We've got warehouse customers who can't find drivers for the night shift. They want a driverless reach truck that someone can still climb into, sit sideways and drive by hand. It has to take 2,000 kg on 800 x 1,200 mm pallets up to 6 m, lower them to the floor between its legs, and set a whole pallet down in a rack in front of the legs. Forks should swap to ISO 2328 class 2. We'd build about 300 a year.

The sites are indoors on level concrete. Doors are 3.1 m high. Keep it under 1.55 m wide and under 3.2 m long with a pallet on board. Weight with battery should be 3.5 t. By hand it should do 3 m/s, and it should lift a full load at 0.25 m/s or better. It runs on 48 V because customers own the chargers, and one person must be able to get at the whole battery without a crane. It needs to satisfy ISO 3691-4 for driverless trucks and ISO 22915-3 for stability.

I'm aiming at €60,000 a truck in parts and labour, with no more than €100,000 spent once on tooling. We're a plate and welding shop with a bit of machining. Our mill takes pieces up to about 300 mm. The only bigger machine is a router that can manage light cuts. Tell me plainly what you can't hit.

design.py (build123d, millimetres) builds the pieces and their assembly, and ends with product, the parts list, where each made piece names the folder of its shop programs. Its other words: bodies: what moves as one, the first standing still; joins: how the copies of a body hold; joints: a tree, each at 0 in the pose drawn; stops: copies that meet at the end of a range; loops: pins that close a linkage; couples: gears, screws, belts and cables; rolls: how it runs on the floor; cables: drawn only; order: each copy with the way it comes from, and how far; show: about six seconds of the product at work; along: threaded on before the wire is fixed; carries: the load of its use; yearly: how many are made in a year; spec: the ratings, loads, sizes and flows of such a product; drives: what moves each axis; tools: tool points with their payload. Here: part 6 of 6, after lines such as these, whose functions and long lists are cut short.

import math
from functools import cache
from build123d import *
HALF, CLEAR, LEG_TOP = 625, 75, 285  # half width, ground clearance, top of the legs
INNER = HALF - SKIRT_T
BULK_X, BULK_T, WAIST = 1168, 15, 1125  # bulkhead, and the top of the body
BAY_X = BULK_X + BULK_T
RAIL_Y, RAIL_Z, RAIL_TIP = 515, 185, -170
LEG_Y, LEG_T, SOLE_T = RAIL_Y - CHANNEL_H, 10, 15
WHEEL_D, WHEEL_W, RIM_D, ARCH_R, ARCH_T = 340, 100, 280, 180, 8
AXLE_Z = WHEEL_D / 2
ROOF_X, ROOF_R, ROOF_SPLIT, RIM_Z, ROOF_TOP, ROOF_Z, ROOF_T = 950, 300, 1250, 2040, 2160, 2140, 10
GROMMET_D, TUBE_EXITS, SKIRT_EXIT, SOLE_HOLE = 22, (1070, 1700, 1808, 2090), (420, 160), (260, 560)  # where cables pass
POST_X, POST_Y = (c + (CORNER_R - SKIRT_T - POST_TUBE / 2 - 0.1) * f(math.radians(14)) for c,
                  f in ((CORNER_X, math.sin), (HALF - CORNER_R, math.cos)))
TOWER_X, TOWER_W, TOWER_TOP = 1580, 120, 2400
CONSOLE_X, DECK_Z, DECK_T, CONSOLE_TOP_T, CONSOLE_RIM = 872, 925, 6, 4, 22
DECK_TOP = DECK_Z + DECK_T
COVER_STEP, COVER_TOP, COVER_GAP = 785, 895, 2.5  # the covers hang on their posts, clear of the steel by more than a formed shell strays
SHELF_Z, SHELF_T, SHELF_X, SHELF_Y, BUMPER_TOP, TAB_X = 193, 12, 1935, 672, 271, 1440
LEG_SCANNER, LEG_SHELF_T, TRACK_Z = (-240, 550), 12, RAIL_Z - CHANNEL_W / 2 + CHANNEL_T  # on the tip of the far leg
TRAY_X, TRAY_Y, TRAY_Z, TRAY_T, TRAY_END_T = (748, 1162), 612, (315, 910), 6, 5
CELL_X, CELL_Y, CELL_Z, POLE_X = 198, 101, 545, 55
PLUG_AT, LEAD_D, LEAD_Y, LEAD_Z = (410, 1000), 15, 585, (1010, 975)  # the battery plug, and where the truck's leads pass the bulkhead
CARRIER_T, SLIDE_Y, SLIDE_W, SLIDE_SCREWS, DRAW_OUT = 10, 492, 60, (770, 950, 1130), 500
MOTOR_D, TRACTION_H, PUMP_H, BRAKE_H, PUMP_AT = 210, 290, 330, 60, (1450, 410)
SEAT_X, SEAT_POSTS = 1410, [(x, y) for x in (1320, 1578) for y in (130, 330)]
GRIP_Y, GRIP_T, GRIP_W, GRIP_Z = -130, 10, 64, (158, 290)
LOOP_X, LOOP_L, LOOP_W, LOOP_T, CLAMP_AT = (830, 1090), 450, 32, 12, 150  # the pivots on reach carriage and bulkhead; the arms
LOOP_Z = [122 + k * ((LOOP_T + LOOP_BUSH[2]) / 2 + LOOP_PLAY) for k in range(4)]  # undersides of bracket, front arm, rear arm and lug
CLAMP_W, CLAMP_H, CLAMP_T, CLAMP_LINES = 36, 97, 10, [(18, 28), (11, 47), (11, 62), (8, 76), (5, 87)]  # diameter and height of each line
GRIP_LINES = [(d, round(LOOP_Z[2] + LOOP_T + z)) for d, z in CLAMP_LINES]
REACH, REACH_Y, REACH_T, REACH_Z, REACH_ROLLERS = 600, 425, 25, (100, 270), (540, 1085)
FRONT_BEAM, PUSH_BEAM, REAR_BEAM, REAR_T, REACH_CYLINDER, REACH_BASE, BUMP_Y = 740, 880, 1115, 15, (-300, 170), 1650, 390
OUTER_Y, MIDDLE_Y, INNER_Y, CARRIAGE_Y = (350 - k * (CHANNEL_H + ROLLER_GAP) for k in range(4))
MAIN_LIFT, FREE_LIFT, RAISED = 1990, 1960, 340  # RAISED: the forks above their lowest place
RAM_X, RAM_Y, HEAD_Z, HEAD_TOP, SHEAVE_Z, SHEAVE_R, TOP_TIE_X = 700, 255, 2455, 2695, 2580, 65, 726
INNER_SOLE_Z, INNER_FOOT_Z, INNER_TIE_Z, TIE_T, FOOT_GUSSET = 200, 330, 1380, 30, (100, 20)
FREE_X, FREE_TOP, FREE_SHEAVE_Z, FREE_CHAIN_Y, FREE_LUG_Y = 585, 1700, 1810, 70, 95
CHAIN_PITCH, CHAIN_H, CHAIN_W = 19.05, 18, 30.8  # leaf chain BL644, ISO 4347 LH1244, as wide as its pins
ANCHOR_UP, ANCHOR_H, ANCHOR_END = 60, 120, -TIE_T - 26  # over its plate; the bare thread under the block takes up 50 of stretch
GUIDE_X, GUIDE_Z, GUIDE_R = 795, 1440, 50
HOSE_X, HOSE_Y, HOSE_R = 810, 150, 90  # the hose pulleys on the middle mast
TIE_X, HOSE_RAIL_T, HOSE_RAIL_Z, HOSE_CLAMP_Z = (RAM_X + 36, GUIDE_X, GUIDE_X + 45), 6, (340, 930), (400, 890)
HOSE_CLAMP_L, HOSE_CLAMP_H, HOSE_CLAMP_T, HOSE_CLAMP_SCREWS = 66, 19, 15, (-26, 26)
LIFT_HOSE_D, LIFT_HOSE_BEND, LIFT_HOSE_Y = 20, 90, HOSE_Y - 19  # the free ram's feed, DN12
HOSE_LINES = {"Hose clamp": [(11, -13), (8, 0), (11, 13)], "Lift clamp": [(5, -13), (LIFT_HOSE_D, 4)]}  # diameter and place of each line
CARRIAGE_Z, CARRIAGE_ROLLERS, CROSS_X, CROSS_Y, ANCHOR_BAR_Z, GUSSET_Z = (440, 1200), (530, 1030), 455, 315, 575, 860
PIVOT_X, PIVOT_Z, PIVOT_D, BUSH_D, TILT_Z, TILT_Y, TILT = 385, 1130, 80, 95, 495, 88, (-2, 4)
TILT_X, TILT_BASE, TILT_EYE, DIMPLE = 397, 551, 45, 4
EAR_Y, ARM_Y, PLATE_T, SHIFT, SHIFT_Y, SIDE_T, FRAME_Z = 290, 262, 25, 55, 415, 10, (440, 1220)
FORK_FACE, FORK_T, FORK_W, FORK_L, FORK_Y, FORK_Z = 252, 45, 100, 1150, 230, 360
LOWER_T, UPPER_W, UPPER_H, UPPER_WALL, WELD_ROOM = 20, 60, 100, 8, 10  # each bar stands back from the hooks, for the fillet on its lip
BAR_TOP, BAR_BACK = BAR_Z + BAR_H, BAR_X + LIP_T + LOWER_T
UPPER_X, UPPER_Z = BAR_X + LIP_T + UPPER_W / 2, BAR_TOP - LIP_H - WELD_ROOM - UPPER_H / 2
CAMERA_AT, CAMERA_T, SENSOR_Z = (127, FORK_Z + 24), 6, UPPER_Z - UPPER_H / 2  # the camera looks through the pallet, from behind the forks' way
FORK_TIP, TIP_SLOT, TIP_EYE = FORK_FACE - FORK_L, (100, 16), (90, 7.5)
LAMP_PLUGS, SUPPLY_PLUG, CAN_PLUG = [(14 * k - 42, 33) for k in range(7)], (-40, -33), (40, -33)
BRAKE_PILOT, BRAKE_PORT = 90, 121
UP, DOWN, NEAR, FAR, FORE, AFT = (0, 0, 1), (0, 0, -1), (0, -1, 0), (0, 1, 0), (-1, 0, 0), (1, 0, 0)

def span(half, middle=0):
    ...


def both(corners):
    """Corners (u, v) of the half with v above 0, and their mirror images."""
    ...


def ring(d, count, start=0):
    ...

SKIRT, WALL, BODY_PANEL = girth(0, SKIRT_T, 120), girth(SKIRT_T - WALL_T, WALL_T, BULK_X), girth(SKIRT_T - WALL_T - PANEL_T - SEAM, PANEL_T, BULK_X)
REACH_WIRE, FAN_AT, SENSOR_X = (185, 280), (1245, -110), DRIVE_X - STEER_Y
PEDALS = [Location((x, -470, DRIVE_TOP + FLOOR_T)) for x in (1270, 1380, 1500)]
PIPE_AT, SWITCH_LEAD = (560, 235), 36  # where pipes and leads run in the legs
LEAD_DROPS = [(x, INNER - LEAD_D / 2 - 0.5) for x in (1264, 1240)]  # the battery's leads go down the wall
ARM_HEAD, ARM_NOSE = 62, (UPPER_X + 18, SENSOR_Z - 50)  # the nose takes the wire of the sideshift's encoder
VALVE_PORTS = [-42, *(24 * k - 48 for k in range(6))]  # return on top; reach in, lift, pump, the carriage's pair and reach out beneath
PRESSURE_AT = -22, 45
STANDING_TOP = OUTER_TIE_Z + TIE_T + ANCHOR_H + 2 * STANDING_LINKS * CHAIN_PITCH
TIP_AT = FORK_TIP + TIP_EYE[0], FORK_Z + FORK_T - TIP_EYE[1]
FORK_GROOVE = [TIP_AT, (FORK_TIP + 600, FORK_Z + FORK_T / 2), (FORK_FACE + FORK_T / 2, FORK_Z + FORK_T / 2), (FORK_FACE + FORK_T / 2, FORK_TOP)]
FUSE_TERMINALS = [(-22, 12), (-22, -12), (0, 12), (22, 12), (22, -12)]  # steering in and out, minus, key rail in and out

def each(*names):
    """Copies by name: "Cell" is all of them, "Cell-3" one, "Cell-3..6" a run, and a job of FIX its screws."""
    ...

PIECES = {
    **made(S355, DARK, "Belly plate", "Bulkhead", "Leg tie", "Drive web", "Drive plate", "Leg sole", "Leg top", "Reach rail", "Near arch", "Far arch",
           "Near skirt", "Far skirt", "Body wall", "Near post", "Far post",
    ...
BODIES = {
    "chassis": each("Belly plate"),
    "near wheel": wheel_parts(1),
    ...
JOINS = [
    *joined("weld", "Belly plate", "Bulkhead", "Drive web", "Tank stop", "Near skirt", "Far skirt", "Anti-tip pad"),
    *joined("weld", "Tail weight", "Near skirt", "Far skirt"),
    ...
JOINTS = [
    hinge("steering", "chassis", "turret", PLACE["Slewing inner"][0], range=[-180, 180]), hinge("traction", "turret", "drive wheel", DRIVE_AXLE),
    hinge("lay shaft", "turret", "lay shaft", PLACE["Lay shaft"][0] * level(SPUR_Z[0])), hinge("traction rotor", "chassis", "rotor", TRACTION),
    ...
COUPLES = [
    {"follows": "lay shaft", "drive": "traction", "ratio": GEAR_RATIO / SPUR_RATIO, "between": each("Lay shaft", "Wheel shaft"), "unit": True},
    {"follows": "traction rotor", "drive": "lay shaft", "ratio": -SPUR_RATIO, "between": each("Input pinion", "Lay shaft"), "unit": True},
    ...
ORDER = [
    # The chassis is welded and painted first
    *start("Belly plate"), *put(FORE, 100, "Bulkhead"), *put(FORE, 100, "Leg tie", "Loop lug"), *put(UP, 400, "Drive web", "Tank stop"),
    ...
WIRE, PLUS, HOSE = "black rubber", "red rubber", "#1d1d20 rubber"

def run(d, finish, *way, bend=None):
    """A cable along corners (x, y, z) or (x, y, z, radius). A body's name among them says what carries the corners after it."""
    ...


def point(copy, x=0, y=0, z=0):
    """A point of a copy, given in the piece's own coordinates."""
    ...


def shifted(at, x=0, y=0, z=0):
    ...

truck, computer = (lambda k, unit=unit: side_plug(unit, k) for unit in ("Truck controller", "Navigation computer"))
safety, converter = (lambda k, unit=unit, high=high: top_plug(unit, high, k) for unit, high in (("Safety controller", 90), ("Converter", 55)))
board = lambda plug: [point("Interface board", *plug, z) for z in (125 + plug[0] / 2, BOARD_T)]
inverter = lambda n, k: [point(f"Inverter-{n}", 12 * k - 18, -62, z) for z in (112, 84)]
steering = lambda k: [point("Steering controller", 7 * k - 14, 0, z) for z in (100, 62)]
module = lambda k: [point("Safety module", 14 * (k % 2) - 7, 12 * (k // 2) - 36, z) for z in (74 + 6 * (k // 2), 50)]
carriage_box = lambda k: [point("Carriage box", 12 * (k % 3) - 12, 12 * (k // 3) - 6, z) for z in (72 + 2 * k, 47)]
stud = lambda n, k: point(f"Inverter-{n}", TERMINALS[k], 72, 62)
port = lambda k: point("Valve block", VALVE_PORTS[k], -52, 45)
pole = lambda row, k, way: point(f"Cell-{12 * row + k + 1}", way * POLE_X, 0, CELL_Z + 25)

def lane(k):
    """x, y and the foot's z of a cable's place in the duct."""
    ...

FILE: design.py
def duct(k):
    x, y, z = lane(k)
    top = 975 + 11 * (k % 2)
    return [(x, y, z), (x, y, top), (BULK_X - 18 - 11 * (k % 2), y, top)]


def from_centre(k, y):
    """Along the bulkhead under the drive plate, and up the duct."""
    return [(lane(k)[0], y, lane(k)[2]), *duct(k)]


def from_panel(k, y):
    """Down through the drive plate first."""
    return [(1285, y, 545), (1270, y, lane(k)[2]), *from_centre(k, y - 70)]


def from_below(k, *way):
    """Up through the drive plate to pin k of the safety module."""
    x, y = 1208 + 10 * (k // 2), 12 * (k % 2) - 36
    return [*way, (x, y, way[-1][2]), (x, y, 560), (module(k)[0][0], module(k)[0][1], 610), *module(k)]

def along_panel(k, *way):
    """Past the foot of the inverters to pin k of the safety module."""
    x, z = 1290 + 7 * (k % 2), 615 + 7 * (k // 2 - 4)
    return [*way, (x, way[-1][1] - 30, z), (x, -20, z), (module(k)[0][0] + 20, module(k)[0][1], module(k)[0][2]), module(k)[1]]


def to_mast(k, finish, before, after):
    """Line k of the cable grip. Between the clamps of the two arms it lies in a bight of radius 90, which opens as the mast reaches."""
    (d, lift), z = CLAMP_LINES[k], GRIP_LINES[k][1]
    clamp = lambda n, along=0: point(f"Loop clamp-{n}", 0, lift, CLAMP_T / 2 + along)
    bight = lambda n: shifted(clamp(n), y=160)
    parts = [run(d, finish, *before, (BAY_X + 78, GRIP_Y, z), (BULK_X, GRIP_Y, z)),
             run(d, finish, "rear loop arm", clamp(1, -10), clamp(1, 20), bight(1)), run(d, finish, "front loop arm", bight(2), clamp(2, -20), clamp(2, 10)),
             run(d, finish, "outer mast", clamp(3), *after(clamp(3)[2]))]
    return parts[0] | {"through": [row for part in parts for row in part["through"]]}


def over_pulley(d, y, lean=0):
    """Up the outer mast, leaning back by so many degrees; over a hose pulley, and down the inner mast."""
    r = HOSE_R + d / 2 + 0.5
    return ["middle mast", (HOSE_X + r * math.tan(math.radians(45 + lean / 2)), y, SHEAVE_Z + r, r), (HOSE_X - r, y, SHEAVE_Z + r, r), "inner mast"]


def in_clamp(name, n, k):
    """Where line k lies in copy n of a kind of clamp."""
    d, x = HOSE_LINES[name][k]
    return point(f"{name}-{n}", x, d / 2, HOSE_CLAMP_T / 2)


def clamped(name, k):
    """Line k of a kind of clamp: up the hose rail, past its neck, and through the clamp on the outer tie."""
    low, high, tie = (in_clamp(name, n, k) for n in (1, 2, 3))
    return [shifted(low, z=-125), shifted(high, z=95), shifted(tie, z=-75), shifted(tie, z=25)]


def down_bracket(name, k, z):
    """Line k from its hose pulley through the clamp on the inner mast, and down to the height z."""
    at = in_clamp(name, 4, k)
    return [shifted(at, z=25), (*at[:2], z)]


def to_carriage(d, k):
    """From the reach carriage over guide pulley, hose pulley and hose sheave to the carriage valve; k is -1, 0 or 1."""
    r, y, low, top = HOSE_R + d / 2 + 0.5, 11.5 * k, INNER_FOOT_Z + 65, FREE_SHEAVE_Z + SHEAVE_R
    guide, pulley, past, rail = y - OUTER_Y + 25, y - HOSE_Y + 25, GUIDE_X + GUIDE_R + d / 2 + 0.5, clamped("Hose clamp", k + 1)
    cross = in_clamp("Hose clamp", 5, 1 - k)[1:]
    return lambda z: [(rail[0][0], GRIP_Y, z), *rail, (past, guide, GUIDE_Z - 45), (past, guide, GUIDE_Z + 80),
                      (HOSE_X + r, pulley, 2380), *over_pulley(d, pulley), *down_bracket("Hose clamp", k + 1, low + 12 * k),
                      (FREE_X + SHEAVE_R, -y, low + 12 * k),
                      "crosshead", (FREE_X + SHEAVE_R, -y, top, SHEAVE_R), (FREE_X - SHEAVE_R, -y, top, SHEAVE_R),
                      "carriage", (FREE_X - SHEAVE_R, *cross), (CROSS_X - 40, *cross), point("Carriage valve", y, -28, 40)]


def up_post(way, k, exit_z):
    """From the console along the wall and up inside a guard post; way is -1 near and 1 far."""
    y, dz = way * POST_Y + 6 * (k % 2) - 3, 5 * (k // 2) - 5
    return [(BULK_X - 40, y - way * 7, TUBE_EXITS[0] + dz), (BAY_X + 30, y - way * 7, TUBE_EXITS[0] + dz), (POST_X - 60, y, TUBE_EXITS[0] + dz),
            (POST_X - dz, y, TUBE_EXITS[0] + dz), (POST_X - dz, y, exit_z + dz), (POST_X - 48, y, exit_z + dz)]


def side_projector(way):
    foot = point(f"Projector foot-{(way + 3) // 2}")
    return [*up_post(way, 0, TUBE_EXITS[3]), (1455, way * 560, ROOF_Z - 40), (foot[0], way * 560, ROOF_Z - 40), shifted(foot, y=-20 * way), foot]


def brake_pipe(way):
    """Along the leg's box, through the arch's notch 10 clear of the tyre, and over the rail to the union under the arch."""
    (y, z), top = PIPE_AT, AXLE_Z + BRAKE_PORT
    on_arch = lambda r, angle, out: (ring(2 * r, 1, angle)[0][0], way * (RAIL_Y + out), AXLE_Z + ring(2 * r, 1, angle)[0][1])
    return [(BAY_X + 40, way * y, z), (300, way * y, z), on_arch(ARCH_R + 25, 28, 4), on_arch(ARCH_R - 3.5, 31, 2.5), on_arch(ARCH_R - 3.5, 43, 2.5),
            (100, way * (LEG_Y + 10), top), (0, way * (LEG_Y + 10), top), (0, way * (RAIL_Y - 33), top)]


def scanner_lead(way):
    n, z = (way + 3) // 2, SKIRT_EXIT[1]
    hole = lambda left: tuple(SKIRT.at(SKIRT_EXIT[0] * way, z, left))
    return [point(f"Safety scanner-{n}", 0, 50 * way, 21), hole(-183), hole(48)]  # under the shelf's gusset, above the scanner's plane


def switch_lead(way):
    under = lambda z: point(f"Battery switch-{(way + 3) // 2}", SWITCH_LEAD, 0, z)
    return [under(0), under(-42), (BULK_X - 40, way * PIPE_AT[0], PIPE_AT[1] + 7), (BAY_X + 24, way * PIPE_AT[0], PIPE_AT[1] + 7)]


def behind_bar(y):
    """Down behind the upper bar, to the plugs beneath it."""
    return [(UPPER_X + UPPER_W / 2 + 16, y, z) for z in (BAR_TOP, SENSOR_Z - 95)]


def tip_lead(way):
    y = way * FORK_Y + FORK_W / 2 - 6
    x, z = FORK_GROOVE[-1]
    return [(TIP_AT[0], way * FORK_Y + TIP_SLOT[1] / 2, TIP_AT[1]), (TIP_AT[0], y, TIP_AT[1], 5),
            *((u, y, v, r) for (u, v), r in zip(FORK_GROOVE[1:], (1000, 18))),
            (x, y, z + 14), (UPPER_X + 8, y, z + 14), (UPPER_X + 12, way * 90, z - 30), *behind_bar(way * 50)]


def chain(way, free):
    if free:
        back, front, y, top = FREE_X + SHEAVE_R, FREE_X - SHEAVE_R, way * FREE_CHAIN_Y, FREE_SHEAVE_Z + SHEAVE_R
        ends = ["inner mast", (back, y, INNER_TIE_Z + TIE_T + ANCHOR_H), "crosshead", (back, y, top), (front, y, top), "carriage",
                (front, y, ANCHOR_BAR_Z + TIE_T + ANCHOR_H)]
    else:
        out, inside, top = way * (RAM_Y + SHEAVE_R), way * (RAM_Y - SHEAVE_R), SHEAVE_Z + SHEAVE_R
        ends = ["outer mast", (RAM_X, out, STANDING_TOP), "middle mast", (RAM_X, out, top), (RAM_X, inside, top), "inner mast",
                (RAM_X, inside, INNER_FOOT_Z + TIE_T + ANCHOR_H)]
    return run(CHAIN_H - 1, "steel", *ends, bend=SHEAVE_R)


traction_board, pump_board = (lambda y, motor=motor, top=top: point(motor, -MOTOR_D / 2 - 14, y, top - 51) for motor,
                              top in (("Traction stator", TRACTION_H), ("Pump stator", PUMP_H)))
CELL_TOP = TRAY_Z[0] + TRAY_T + CELL_Z
battery_plug = lambda z, y, deep: point("Battery plug", z, y, deep)
fuse_box = lambda k: point("Fuse box", *FUSE_TERMINALS[k], 36)
contact = lambda n, y: point(f"Contactor-{n}", y, 15, 76)
coil = lambda n: [point(f"Contactor-{n}", y, -25, 40) for y in (-30, -52)]
fuse = lambda x, z=0: point("Main fuse", x, 0, 42 + z)
carriage_valve = lambda x, y, z: point("Carriage valve", x, y, z)

CABLES = [
    # Battery and power
    *[run(LEAD_D, WIRE, "battery", *(shifted(pole(row, k + n, (-1) ** (k + row + 1)), y=15 - 30 * n, z=-8) for n in (0, 1)))
      for row in (0, 1) for k in range(11)],
    run(LEAD_D, WIRE, "battery", shifted(pole(0, 0, 1), 15, 0, -8), shifted(pole(1, 0, -1), -15, 0, -8)),
    # The battery's leads lie in a hairpin, long enough for it to be drawn out under power
    *[run(LEAD_D, finish, "battery", shifted(pole(row, 11, way), z=9), (850, 520 - 30 * row, CELL_TOP + 36), (low, 380, DECK_TOP),
          "chassis", (low, y, DECK_TOP), (x, y, PLUG_AT[1] + z), battery_plug(z, -50, CONSOLE_X - x))
      for finish, row, way, low, x, y, z in ((PLUS, 0, 1, 770, 838, 70, 16), (WIRE, 1, -1, 788, 856, 100, -16))],
    run(LEAD_D, PLUS, battery_plug(16, 0, -10), (fuse(-22)[0], PLUG_AT[0], PLUG_AT[1] + 16), fuse(-22, PLUG_AT[1] + 16 - fuse(0)[2]), fuse(-22)),
    run(LEAD_D, PLUS, fuse(22), fuse(22, 60), (1090, LEAD_Y, LEAD_Z[0]), (BAY_X + 15, LEAD_Y, LEAD_Z[0]), (*LEAD_DROPS[0], LEAD_Z[0]),
        (*LEAD_DROPS[0], 830), shifted(contact(2, 18), 12, 10, 10), contact(2, 18)),
    run(LEAD_D, PLUS, contact(2, -18), shifted(contact(2, -18), 25, 10, -50), shifted(contact(1, 18), 25, -10, 50), contact(1, 18)),
    run(LEAD_D, PLUS, contact(1, -18), (1275, 460, 680), (1245, 400, 798), shifted(stud(2, 0), -15, 0, 71), stud(2, 0)),
    run(LEAD_D, WIRE, battery_plug(-16, 0, -10), (915, PLUG_AT[0], PLUG_AT[1] - 16), (915, 555, PLUG_AT[1] + 5), (1090, LEAD_Y, LEAD_Z[1]),
        (BAY_X + 2, LEAD_Y, LEAD_Z[1]), (*LEAD_DROPS[1], LEAD_Z[1]), (*LEAD_DROPS[1], 850), (1240, INNER - 9, 800), (1315, LEAD_Y - 10, 710),
        (1312, 400, 700), (1283, stud(2, 1)[1] + 55, 705), stud(2, 1)),
    *[run(11, finish, stud(2, k), shifted(stud(2, k), 6 + 19 * k, 0, 48 - 14 * k), shifted(stud(1, 3 + k), 6 + 19 * k, 0, 48 - 14 * k),
          stud(1, 3 + k)) for k, finish in enumerate((PLUS, WIRE))],
    *[run(11, WIRE, stud(1, k), shifted(stud(1, k), 42), shifted(traction_board(28 * k - 28), -42), traction_board(28 * k - 28)) for k in range(3)],
    *[run(11, WIRE, stud(2, 4 - k), shifted(stud(2, 4 - k), 3, 0, 62 + 20 * k), shifted(pump_board(28 * k - 28), -73, 0, 20 * k),
          pump_board(28 * k - 28)) for k in range(3)],
    run(7, WIRE, fuse_box(1), (1250, 378, 690), (1300, 385, 660), *steering(0)),
    run(8, WIRE, point("Steering motor", -50, 0, 180), point("Steering motor", -95, 0, 180), (1340, 260, 640), (1293, 300, 625), *steering(1)),
    run(5, PLUS, contact(2, 18), shifted(contact(2, 18), 22, -20, 20), (1285, 440, 750), fuse_box(3)),
    run(6, PLUS, contact(1, -18), (1275, 440, 670), (1250, 378, 720), fuse_box(0)),
    run(6, WIRE, stud(2, 1), (1275, 270, 765), (1262, 380, 765), fuse_box(2)),
    run(7, PLUS, fuse_box(4), (1245, 440, 690), (1300, 470, 660), (1300, 470, 560), (1290, 300, 560), *from_panel(0, 222), (1130, -410, 1075),
        *converter(0)),
    # Signals in the motor bay
    run(5, WIRE, point("Steering sensor", 0, 10, 50), point("Steering sensor", 0, 10, 72), (1345, 120, 575), (1345, 260, 570), (1293, 300, 590),
        *steering(2)),
    run(5, WIRE, *inverter(2, 3)[::-1], (1293, 300, 602), *steering(3)),
    run(5, WIRE, *inverter(1, 3)[::-1], (1290, 135, 592), (1290, 200, 592), *inverter(2, 0)),
    run(5, WIRE, traction_board(38), shifted(traction_board(38), -25), (1345, 80, 640), *inverter(1, 1)),
    run(5, WIRE, point("Parking brake", -85, 0, 40), point("Parking brake", -160, 0, 40), (1300, -52, 800), *module(13)),
    run(5, WIRE, pump_board(-38), shifted(pump_board(-38), -40), (1291, 300, 700), (1300, 262, 625), *inverter(2, 2)),
    run(6, WIRE, *inverter(1, 2)[::-1], (1290, 125, 575), *from_panel(1, 152), *truck(0)),
    run(4, WIRE, point("Cooling fan", 46, 0, 12), point("Cooling fan", 110, 0, 12), (1350, 60, 560), (1300, 90, 545), *from_panel(3, 164),
        (1150, 300, 1060), *board(LAMP_PLUGS[6])),
    run(4, WIRE, (SEAT_X, 230, COVER_TOP), (SEAT_X, 230, 860), (1340, 200, 800), (1300, 178, 640), *from_panel(4, 178), (1120, -260, 1085), *safety(12)),
    run(5, WIRE, point("Wire encoder-1", z=88), point("Wire encoder-1", z=106), (1285, 150, 440), *from_centre(5, 60), (1120, -275, 1090), *safety(13)),
    run(6, WIRE, *scanner_lead(1), (1611, 400, 361), (1500, 300, 361), (1290, 265, 361), (1200, 200, 361),
        *from_centre(6, 100), (1120, -300, 1080), *safety(1)),
    run(6, WIRE, *scanner_lead(-1), (1616, -330, 300), (1560, -325, 350), (1300, -325, 350), (1240, -318, 385), *duct(7), (1120, -310, 1080),
        *safety(2)),
    run(8, WIRE, point("Valve block", 63, 75, 57), point("Valve block", 63, 75, 95), (1278, -325, 430), *duct(8), *truck(3)),
    run(5, WIRE, point("Brake actuator", -55, 0, 30), (1330, -285, 400), *duct(9), *truck(4)),
    run(4, WIRE, point("Horn", -34, 0, 34), (1310, -289, 310), (1265, -310, 385), *duct(10), (1150, 300, 1068), *board(LAMP_PLUGS[5])),
    *[run(4, WIRE, point(f"Pedal base-{k + 1}", 0, -70), point(f"Pedal base-{k + 1}", 0, -70, -14), (p.position.X - 45 * (k == 1) - 10, -450, 502),
          (1262, -440 + 8 * k, 502), (1255, lane(11 + k)[1], 480), (lane(11 + k)[0], lane(11 + k)[1], 480), *duct(11 + k)[1:], *end)
      for k, (p, end) in enumerate(zip(PEDALS, (truck(5), truck(6), [(1120, -335, 1090), *safety(14)])))],
    # The safety module: its link, valve block, pressure sensor, brake actuator, battery switches, leg scanner, contactors, inverters, steering angle
    run(6, WIRE, *safety(0)[::-1], (1120, -290, 1080), *duct(2)[::-1], *from_below(0, (lane(2)[0], -100, lane(2)[2]))),
    run(6, PLUS, *from_below(2, point("Valve block", 88, -20, 20), point("Valve block", 135, -20, 20), (1215, -230, 340), (1218, -100, 455))),
    run(4, WIRE, *from_below(4, point("Valve block", 118, *PRESSURE_AT), point("Valve block", 150, *PRESSURE_AT), (1222, -230, 350), (1228, -100, 462))),
    run(5, WIRE, *from_below(6, point("Brake actuator", -55, 10, 15), (1330, -272, 410), (1300, -262, 350), (1268, -200, 350), (1270, -90, 455))),
    run(4, WIRE, *from_below(1, *switch_lead(-1), (1207, -345, 242), (1207, -235, 310), (1203, -60, 320))),
    run(4, WIRE, *from_below(3, *switch_lead(1), (1207, PIPE_AT[0], 366), (1207, 40, 366))),
    run(6, WIRE, *from_below(5, point("Safety scanner-3"), (*LEG_SCANNER, CLEAR + 1), (-150, RAIL_Y - 25, CLEAR + 1),
                             (SOLE_HOLE[0] - 50, RAIL_Y - 25, CLEAR + 1), (SOLE_HOLE[0] + 2, SOLE_HOLE[1] + 3, CLEAR + 1, 18),
                             (SOLE_HOLE[0] + 2, SOLE_HOLE[1] + 3, 130), (1000, PIPE_AT[0], PIPE_AT[1] - 7), (1215, PIPE_AT[0], PIPE_AT[1] - 7),
                             (1215, PIPE_AT[0], 374), (1215, 40, 374))),
    run(4, WIRE, *along_panel(8, *coil(1), (1290, 440, 590))), run(4, WIRE, *along_panel(9, *coil(2), (1262, 462, 660))),
    run(5, WIRE, *along_panel(10, *inverter(2, 1)[::-1])), run(6, WIRE, *along_panel(11, *inverter(1, 0)[::-1])),
    run(4, WIRE, *along_panel(12, *steering(4)[::-1])),
    run(4, WIRE, point("Steering sensor", 0, -10, 50), point("Steering sensor", 0, -10, 80), *module(7)),
    # Console
    run(6, PLUS, *converter(1)[::-1], *safety(3)), run(7, PLUS, *converter(2)[::-1], (1125, -400, 1085), (1140, -250, 1030), *truck(8)),
    run(6, PLUS, *converter(3)[::-1], (1115, -400, 1095), (1130, -250, 1040), *computer(0)),
    run(6, PLUS, *converter(4)[::-1], (960, -380, 1090), (960, 250, 1060), *board(SUPPLY_PLUG)),
    run(5, WIRE, *truck(13)[::-1], (1130, 300, 1000), (1110, 330, 1090), *board(CAN_PLUG)),
    run(5, WIRE, *computer(13)[::-1], *truck(9)), run(5, WIRE, *safety(4)[::-1], (1125, -250, 1085), *computer(1)),
    run(5, WIRE, *safety(5)[::-1], (1135, -240, 1090), *truck(10)),
    *[run(4, WIRE, point(button, z=-45), point(button, z=-62), (*point(button, z=-62)[:2], 1105), (950, point(button)[1] * 0.75, 1110),
          *safety(6 + k)) for k, button in enumerate(("Stop button-1", "Stop button-2", "Reset button-1", "Reset button-2"))],
    run(4, WIRE, point("Key switch", z=-45), point("Key switch", z=-125), (940, -380, 1105), *converter(5)),
    run(4, WIRE, point("Stop button-3", z=-45), point("Stop button-3", z=-110), (1050, -240, 1110), *safety(10)),
    run(4, WIRE, point("Mode switch", z=-45), point("Mode switch", z=-115), (975, -230, 1115), *safety(11)),
    *[run(4, WIRE, point(unit, z=-45), point(unit, z=-130), (1140, point(unit)[1] + 60, 1030), *truck(1 + k)) for k,
      unit in enumerate(("Direction switch", "Horn button"))],
    *[run(5, WIRE, point(unit), point(unit, z=-90), (1140, point(unit)[1] + 40, 1160), (1145, point(unit)[1] + 90, 1040), *truck(14 + k)) for k,
      unit in enumerate(("Steering column", "Display"))],
    *[run(4, WIRE, point(unit), point(unit, z=-130), (1135, point(unit)[1] + 60, 1040), *truck(16 + k)) for k,
      unit in enumerate(("Joystick-1", "Joystick-2"))],
    # Guard
    *[run(5, WIRE, *computer(2 + k)[::-1], (1135, -260, 1070), *up_post(-1, 2 + k, z), *rest) for k, (z, rest) in enumerate([
        (TUBE_EXITS[3], [(1472, -300, 2090), (TOWER_X, -60, 2090), (TOWER_X, 0, 2120), point("Navigation lidar")]),
        (TUBE_EXITS[3], [(1472, -300, 2100), (TOWER_X + 14, -60, 2100), (TOWER_X + 14, 0, 2125), (TOWER_X + 14, 0, 2300),
                         point("Obstacle camera")])])],
    run(4, WIRE, *safety(16)[::-1], (1110, -330, 1100), *up_post(-1, 5, TUBE_EXITS[3]), (1472, -300, 2110), (TOWER_X + 14, -60, 2110),
        (TOWER_X + 14, 6, 2130), (TOWER_X + 14, 5, 2300), point("Obstacle camera", 5)),
    run(5, WIRE, *computer(4)[::-1], (1135, -260, 1062), *up_post(-1, 4, TUBE_EXITS[1])[:-1],
        (point("Screen", -150)[0], -POST_Y - 3, TUBE_EXITS[1] + 5)),
    run(4, WIRE, *board(LAMP_PLUGS[4])[::-1], (1140, 300, 1090), *up_post(-1, 1, TUBE_EXITS[2]), (*point("Signal tower")[:2], TUBE_EXITS[2] - 5),
        point("Signal tower")),
    run(4, WIRE, *board(LAMP_PLUGS[0])[::-1], (1135, 300, 1098), *side_projector(-1)),
    run(4, WIRE, *board(LAMP_PLUGS[1])[::-1], (1050, 575, 1065), *side_projector(1)[1:]),
    run(4, WIRE, *board(LAMP_PLUGS[2])[::-1], (1055, 578, 1065), *up_post(1, 1, TUBE_EXITS[3])[1:], (1472, 300, 2090), (1660, 0, 2102),
        point("Projector foot-3")),
    run(4, WIRE, *board(LAMP_PLUGS[3])[::-1], (1060, 572, 1070), *up_post(1, 2, TUBE_EXITS[3])[1:], (1472, 300, 2100),
        shifted(point("Beacon"), z=-50), point("Beacon")),
    # Mast
    to_mast(3, WIRE, [*computer(5)[::-1], *duct(14)[::-1], (lane(14)[0], -200, lane(14)[2]), (BAY_X + 70, GRIP_Y - 12, 330)], to_carriage(8, 0)),
    to_mast(4, WIRE, [*safety(15)[::-1], (1120, -350, 1085), *duct(15)[::-1], (lane(15)[0], -190, lane(15)[2]), (BAY_X + 60, GRIP_Y + 15, 330)],
            lambda z: [(RAM_X + 11, GRIP_Y, z), (RAM_X + 11, 0, z + 10), *clamped("Lift clamp", 0), (TIE_X[1] + 8, 50, 1405),
                       point("Wire encoder-2", 10, -17, 75)]),
    run(5, WIRE, "outer mast", point("Wire encoder-2", 20, 0, 75), (HOSE_X + HOSE_R + 3, HOSE_Y - 37, 1400), *over_pulley(5, HOSE_Y - 37),
        *down_bracket("Lift clamp", 0, 368), (703, 166, 368), (703, 166, 560), (703, 152, 640), (703, 152, 1440), (688, 152, 1480), (688, 110, 1480),
        point("Wire encoder-3", 20, 0, 75)),
    run(8, WIRE, "carriage", carriage_valve(0, 0, 55), carriage_valve(0, 0, 100), "fork frame", *behind_bar(0), *carriage_box(2)),
    *[run(4, WIRE, "fork frame", *tip_lead(way), *carriage_box(k)) for way, k in ((-1, 5), (1, 1))],
    run(4, WIRE, "fork frame", point("Tilt sensor", 30, 0, 16), point("Tilt sensor", 60, 0, 16), point("Tilt sensor", 70, 0, 80), *carriage_box(4)),
    run(4, WIRE, "fork frame", point("Wire encoder-4", -20, 0, 75), *carriage_box(0)[:1], carriage_box(0)[1]),
    run(5, WIRE, "fork frame", point("Pallet camera"), point("Pallet camera", z=-30), (TILT_X + 22, 195, 420), (TILT_X + 22, 195, 600), (TILT_X, 60, 610),
        *carriage_box(3)),
    run(1, "steel", "fork frame", point("Wire encoder-4", 31, ARM_NOSE[0] - UPPER_X, SENSOR_Z - ARM_NOSE[1]), "tilt frame", (ARM_NOSE[0], ARM_Y, ARM_NOSE[1])),
    run(1, "steel", point("Wire encoder-1"), "outer mast", (REAR_BEAM + REAR_T, *REACH_WIRE)),
    run(1, "steel", "outer mast", point("Wire encoder-2", 0, 23, 62), "middle mast", (742, 0, HEAD_Z)),
    run(1, "steel", "inner mast", point("Wire encoder-3", 26, 21, 62), "crosshead", (673, 38, FREE_TOP)),
    *[chain(way, free) for way in (-1, 1) for free in (False, True)],
    # Hydraulics: suction, pressure, return, lift, reach, the carriage's pair, tilt, sideshift, brakes
    # The suction hose is DN25, 1.3 m/s at full lift speed. Those on the mast are thermoplastic: DN12 bends to 90, DN10 to 75, DN6 to 40.
    run(35, HOSE, point("Tank elbow", -36, 0, 22), point("Tank elbow", -80, 0, 22), (1262, -215, 400), (1240, -100, 400), (1240, PUMP_AT[1], 420),
        (PUMP_AT[0] - 70, PUMP_AT[1], 430), (PUMP_AT[0] - 58, PUMP_AT[1], 430), bend=105),
    run(18, HOSE, (PUMP_AT[0] + 58, PUMP_AT[1], 430), (1590, PUMP_AT[1], 430), (1590, 280, 390), (1280, 285, 378), (1272, 140, 345), (1266, -300, 262),
        (1240, port(3)[1], 262), port(3)),
    run(18, HOSE, point("Valve block", VALVE_PORTS[0], 37, 64), point("Valve block", VALVE_PORTS[0], 107, 64), point("Return filter", -44, 0, 22)),
    to_mast(0, HOSE, [port(2), shifted(port(2), 0, 0, -88), (1262, -230, 215)], lambda z: [(RAM_X, GRIP_Y, z), (RAM_X, 31.5 - RAM_Y, z)]),
    run(18, HOSE, "outer mast", *[(x, y, 135) for x, y in both([(RAM_X, RAM_Y - 31.5), (RAM_X, RAM_Y - 50), (RAM_X + 16, RAM_Y - 110)])]),  # behind the middle foot
    run(LIFT_HOSE_D, HOSE, "outer mast", (RAM_X + 5, RAM_Y - 31.5, 170), (*clamped("Lift clamp", 1)[0][:2], 170), *clamped("Lift clamp", 1)[1:],
        *over_pulley(LIFT_HOSE_D, LIFT_HOSE_Y, 5), *down_bracket("Lift clamp", 1, INNER_FOOT_Z + 55), (FREE_X + 31, 30, INNER_FOOT_Z + 55),
        bend=LIFT_HOSE_BEND),
    run(12, HOSE, port(6), shifted(port(6), 0, 0, -45), (1228, REACH_CYLINDER[0], 270), (1228, REACH_CYLINDER[0], REACH_CYLINDER[1] + 32.5)),
    run(12, HOSE, port(1), shifted(port(1), 0, 0, -110), (1274, -380, 225), (1274, -318, 240), (1620, -310, 245),
        (1620, REACH_CYLINDER[0], REACH_CYLINDER[1] + 32.5)),
    *[to_mast(row, HOSE, [port(n), shifted(port(n), 0, 0, -drop), (1245, -225, 328 - drop)], to_carriage(11, k))
      for n, k, drop, row in ((4, -1, 72, 1), (5, 1, 58, 2))],
    *[run(10, HOSE, "carriage", carriage_valve(-way * y, -28, 20), (CROSS_X - 20, way * y, 900), (CROSS_X - 20, way * at, 700),
          (CROSS_X - 6, way * at, TILT_Z + 45)) for way in (-1, 1) for at, y in ((TILT_Y - 18, 32), (TILT_Y + 18, 48))],
    *[run(10, HOSE, "carriage", carriage_valve(-way * 58, 0, 35), (CROSS_X - 20, way * 130, 1010), (CROSS_X - 15, way * 170, PIVOT_Z + 94), "tilt frame",
          point(f"Hose elbow-{k + 1}", 90, 0, 56), point(f"Hose elbow-{k + 1}", 44, 0, 56)) for k, way in enumerate((-1, 1))],
    run(4, "copper", point("Brake actuator", -30, -24, 40), (1470, -325, 340), (1470, -325, 270), (1282, -325, 270),
        (1282, -PIPE_AT[0] - 20, PIPE_AT[1] - 30), *brake_pipe(-1)),
    run(4, "copper", point("Brake actuator", -45, -24, 40), (1455, -315, 345), (1295, -315, 345), (1282, 0, 345), (1298, 230, 360), (1230, PIPE_AT[0], 360),
        (1230, PIPE_AT[0], PIPE_AT[1]), *brake_pipe(1)[1:]),
]

product = {
    "name": "Driverless reach truck",
    "yearly": 300,
    "pieces": PIECES,
    "bodies": BODIES,
    "joins": JOINS,
    "joints": JOINTS,
    "couples": COUPLES,
    "loops": [{"type": "slot", "between": ["tilt frame", "tilt rods"], "at": [TILT_X, 0, TILT_Z], "axis": list(FAR), "along": list(UP)},
              {"between": ["front loop arm", "outer mast"], "at": [LOOP_X[0], GRIP_Y, LOOP_Z[0] + LOOP_T / 2], "axis": list(UP)}],
    "stops": [{"joint": "reach", "at": 0, "between": each("Rear beam", "Bump stop-1")},
              {"joint": "reach", "at": REACH, "between": ["Mast roller-1", each("reach stop")[0]]},
              {"joint": "battery", "at": 0, "between": each("Battery carrier", "Bulkhead")},
              {"joint": "battery", "at": DRAW_OUT, "between": ["Carrier guide-1", "Leg top-1"]},
              *[{"joint": "main lift", "at": at, "between": ["Main rod-1", "Main barrel-1"]} for at in (0, MAIN_LIFT)],
              *[{"joint": "free lift", "at": at, "between": each("Free rod", "Free barrel")} for at in (-RAISED, FREE_LIFT - RAISED)],
              *[{"joint": "sideshift", "at": at, "between": each("Shift rod", "Shift barrel")} for at in span(SHIFT)]],
    "rolls": {"along": list(AFT), "wheels": [["traction", "Drive tyre-1"], ["near wheel", "Load tyre-1"], ["far wheel", "Load tyre-2"]],
              "driven_by": "traction"},
    # Cylinders are rated at 160 bar and peak at the relief valve's 200 (sideshift: 100 and 150); the chains halve the lift rams' force and double their speed.
    # The free ram needs 130 bar under the rated load and the main rams 145, so the forks rise before the mast does.
    # The fork frame fits between the legs within 10 of its middle: the sideshift's encoder lets it sink below the wheel arches only there.
    # Main lift and tilt have two cylinders each, rated together, and a cylinder's "brake" is its lock valve
    "drives": [{"joint": "traction", "by": each("Traction stator", "Traction rotor"), "rated": 400, "peak": 1100, "speed": 1110, "brake": True,
                "with": "steering"},
               {"joint": "steering", "by": each("Steering motor", "Steering shaft"), "rated": 450, "peak": 900, "speed": 60},
               {"joint": "reach", "by": each("Reach barrel", "Reach rod"), "rated": 20000, "peak": 25000, "speed": 150, "brake": True},
               {"joint": "free lift", "by": each("Free barrel", "Free rod"), "rated": 30700, "peak": 38400, "speed": 320, "brake": True},
               {"joint": "main lift", "by": ["Main barrel-1", "Main rod-1"], "rated": 62800, "peak": 78500, "speed": 160, "brake": True},
               {"joint": "tilt", "by": ["Tilt barrel-1", "Tilt rod-1"], "rated": 39000, "peak": 49000, "speed": 3, "brake": True},
               {"joint": "sideshift", "by": each("Shift barrel", "Shift rod"), "rated": 12000, "peak": 18500, "speed": 50, "brake": True}],
    # Load chart, at 600 from the heels: 2000 kg to 5.4 m, and 1950 kg above; 200 kg less for a load wider than 830, which stops on the frame's sides.
    # Reached out at 6 m, bending, twist, play and the slope itself put the load 95 forward; it then stands a slope of 4.2%, where ISO 22915-3 asks 4%.
    # Sideways, unladen, a wheel lifts at 25%; an anti-tip pad then lands and holds it to 60%, where 28% is asked.
    "tools": [{"on": "Fork-1", "at": [FORK_FACE - 600, 0, FORK_Z + FORK_T], "payload_kg": 2000}],
    "carries": [{"on": each("Fork"), "newtons": 19620}],
    "cables": CABLES,
    "order": ORDER,
    "show": [{"move": {"traction": -200, "steering": 25}, "seconds": 1},
             {"move": {"steering": 0, "free lift": -RAISED + 60, "tilt": TILT[0]}, "seconds": 0.8},
             {"move": {"free lift": FREE_LIFT - RAISED, "tilt": 0}, "seconds": 1.2},
             {"move": {"main lift": MAIN_LIFT * 0.6}, "seconds": 1.2}, {"move": {"reach": REACH, "sideshift": SHIFT}, "seconds": 1},
             {"move": {"main lift": MAIN_LIFT * 0.65, "tilt": TILT[1]}, "seconds": 0.5},
             {"move": {"reach": 0, "sideshift": 0}, "seconds": 0.8}, {"move": {"main lift": 0}, "seconds": 1},
             {"move": {"free lift": 0, "tilt": 0, "traction": 0}, "seconds": 1}],
    "spec": {"grams": 3500000, "volts": 48, "size": [None, 2 * SHELF_Y, None],
             "flows": [{"of": "hydraulic oil", "bar": 0.3, "in": list(point("Return filter", -40, 0, 22)),
                        "out": list(point("Tank elbow", -32, 0, 22)), "bore": 16}]},
}
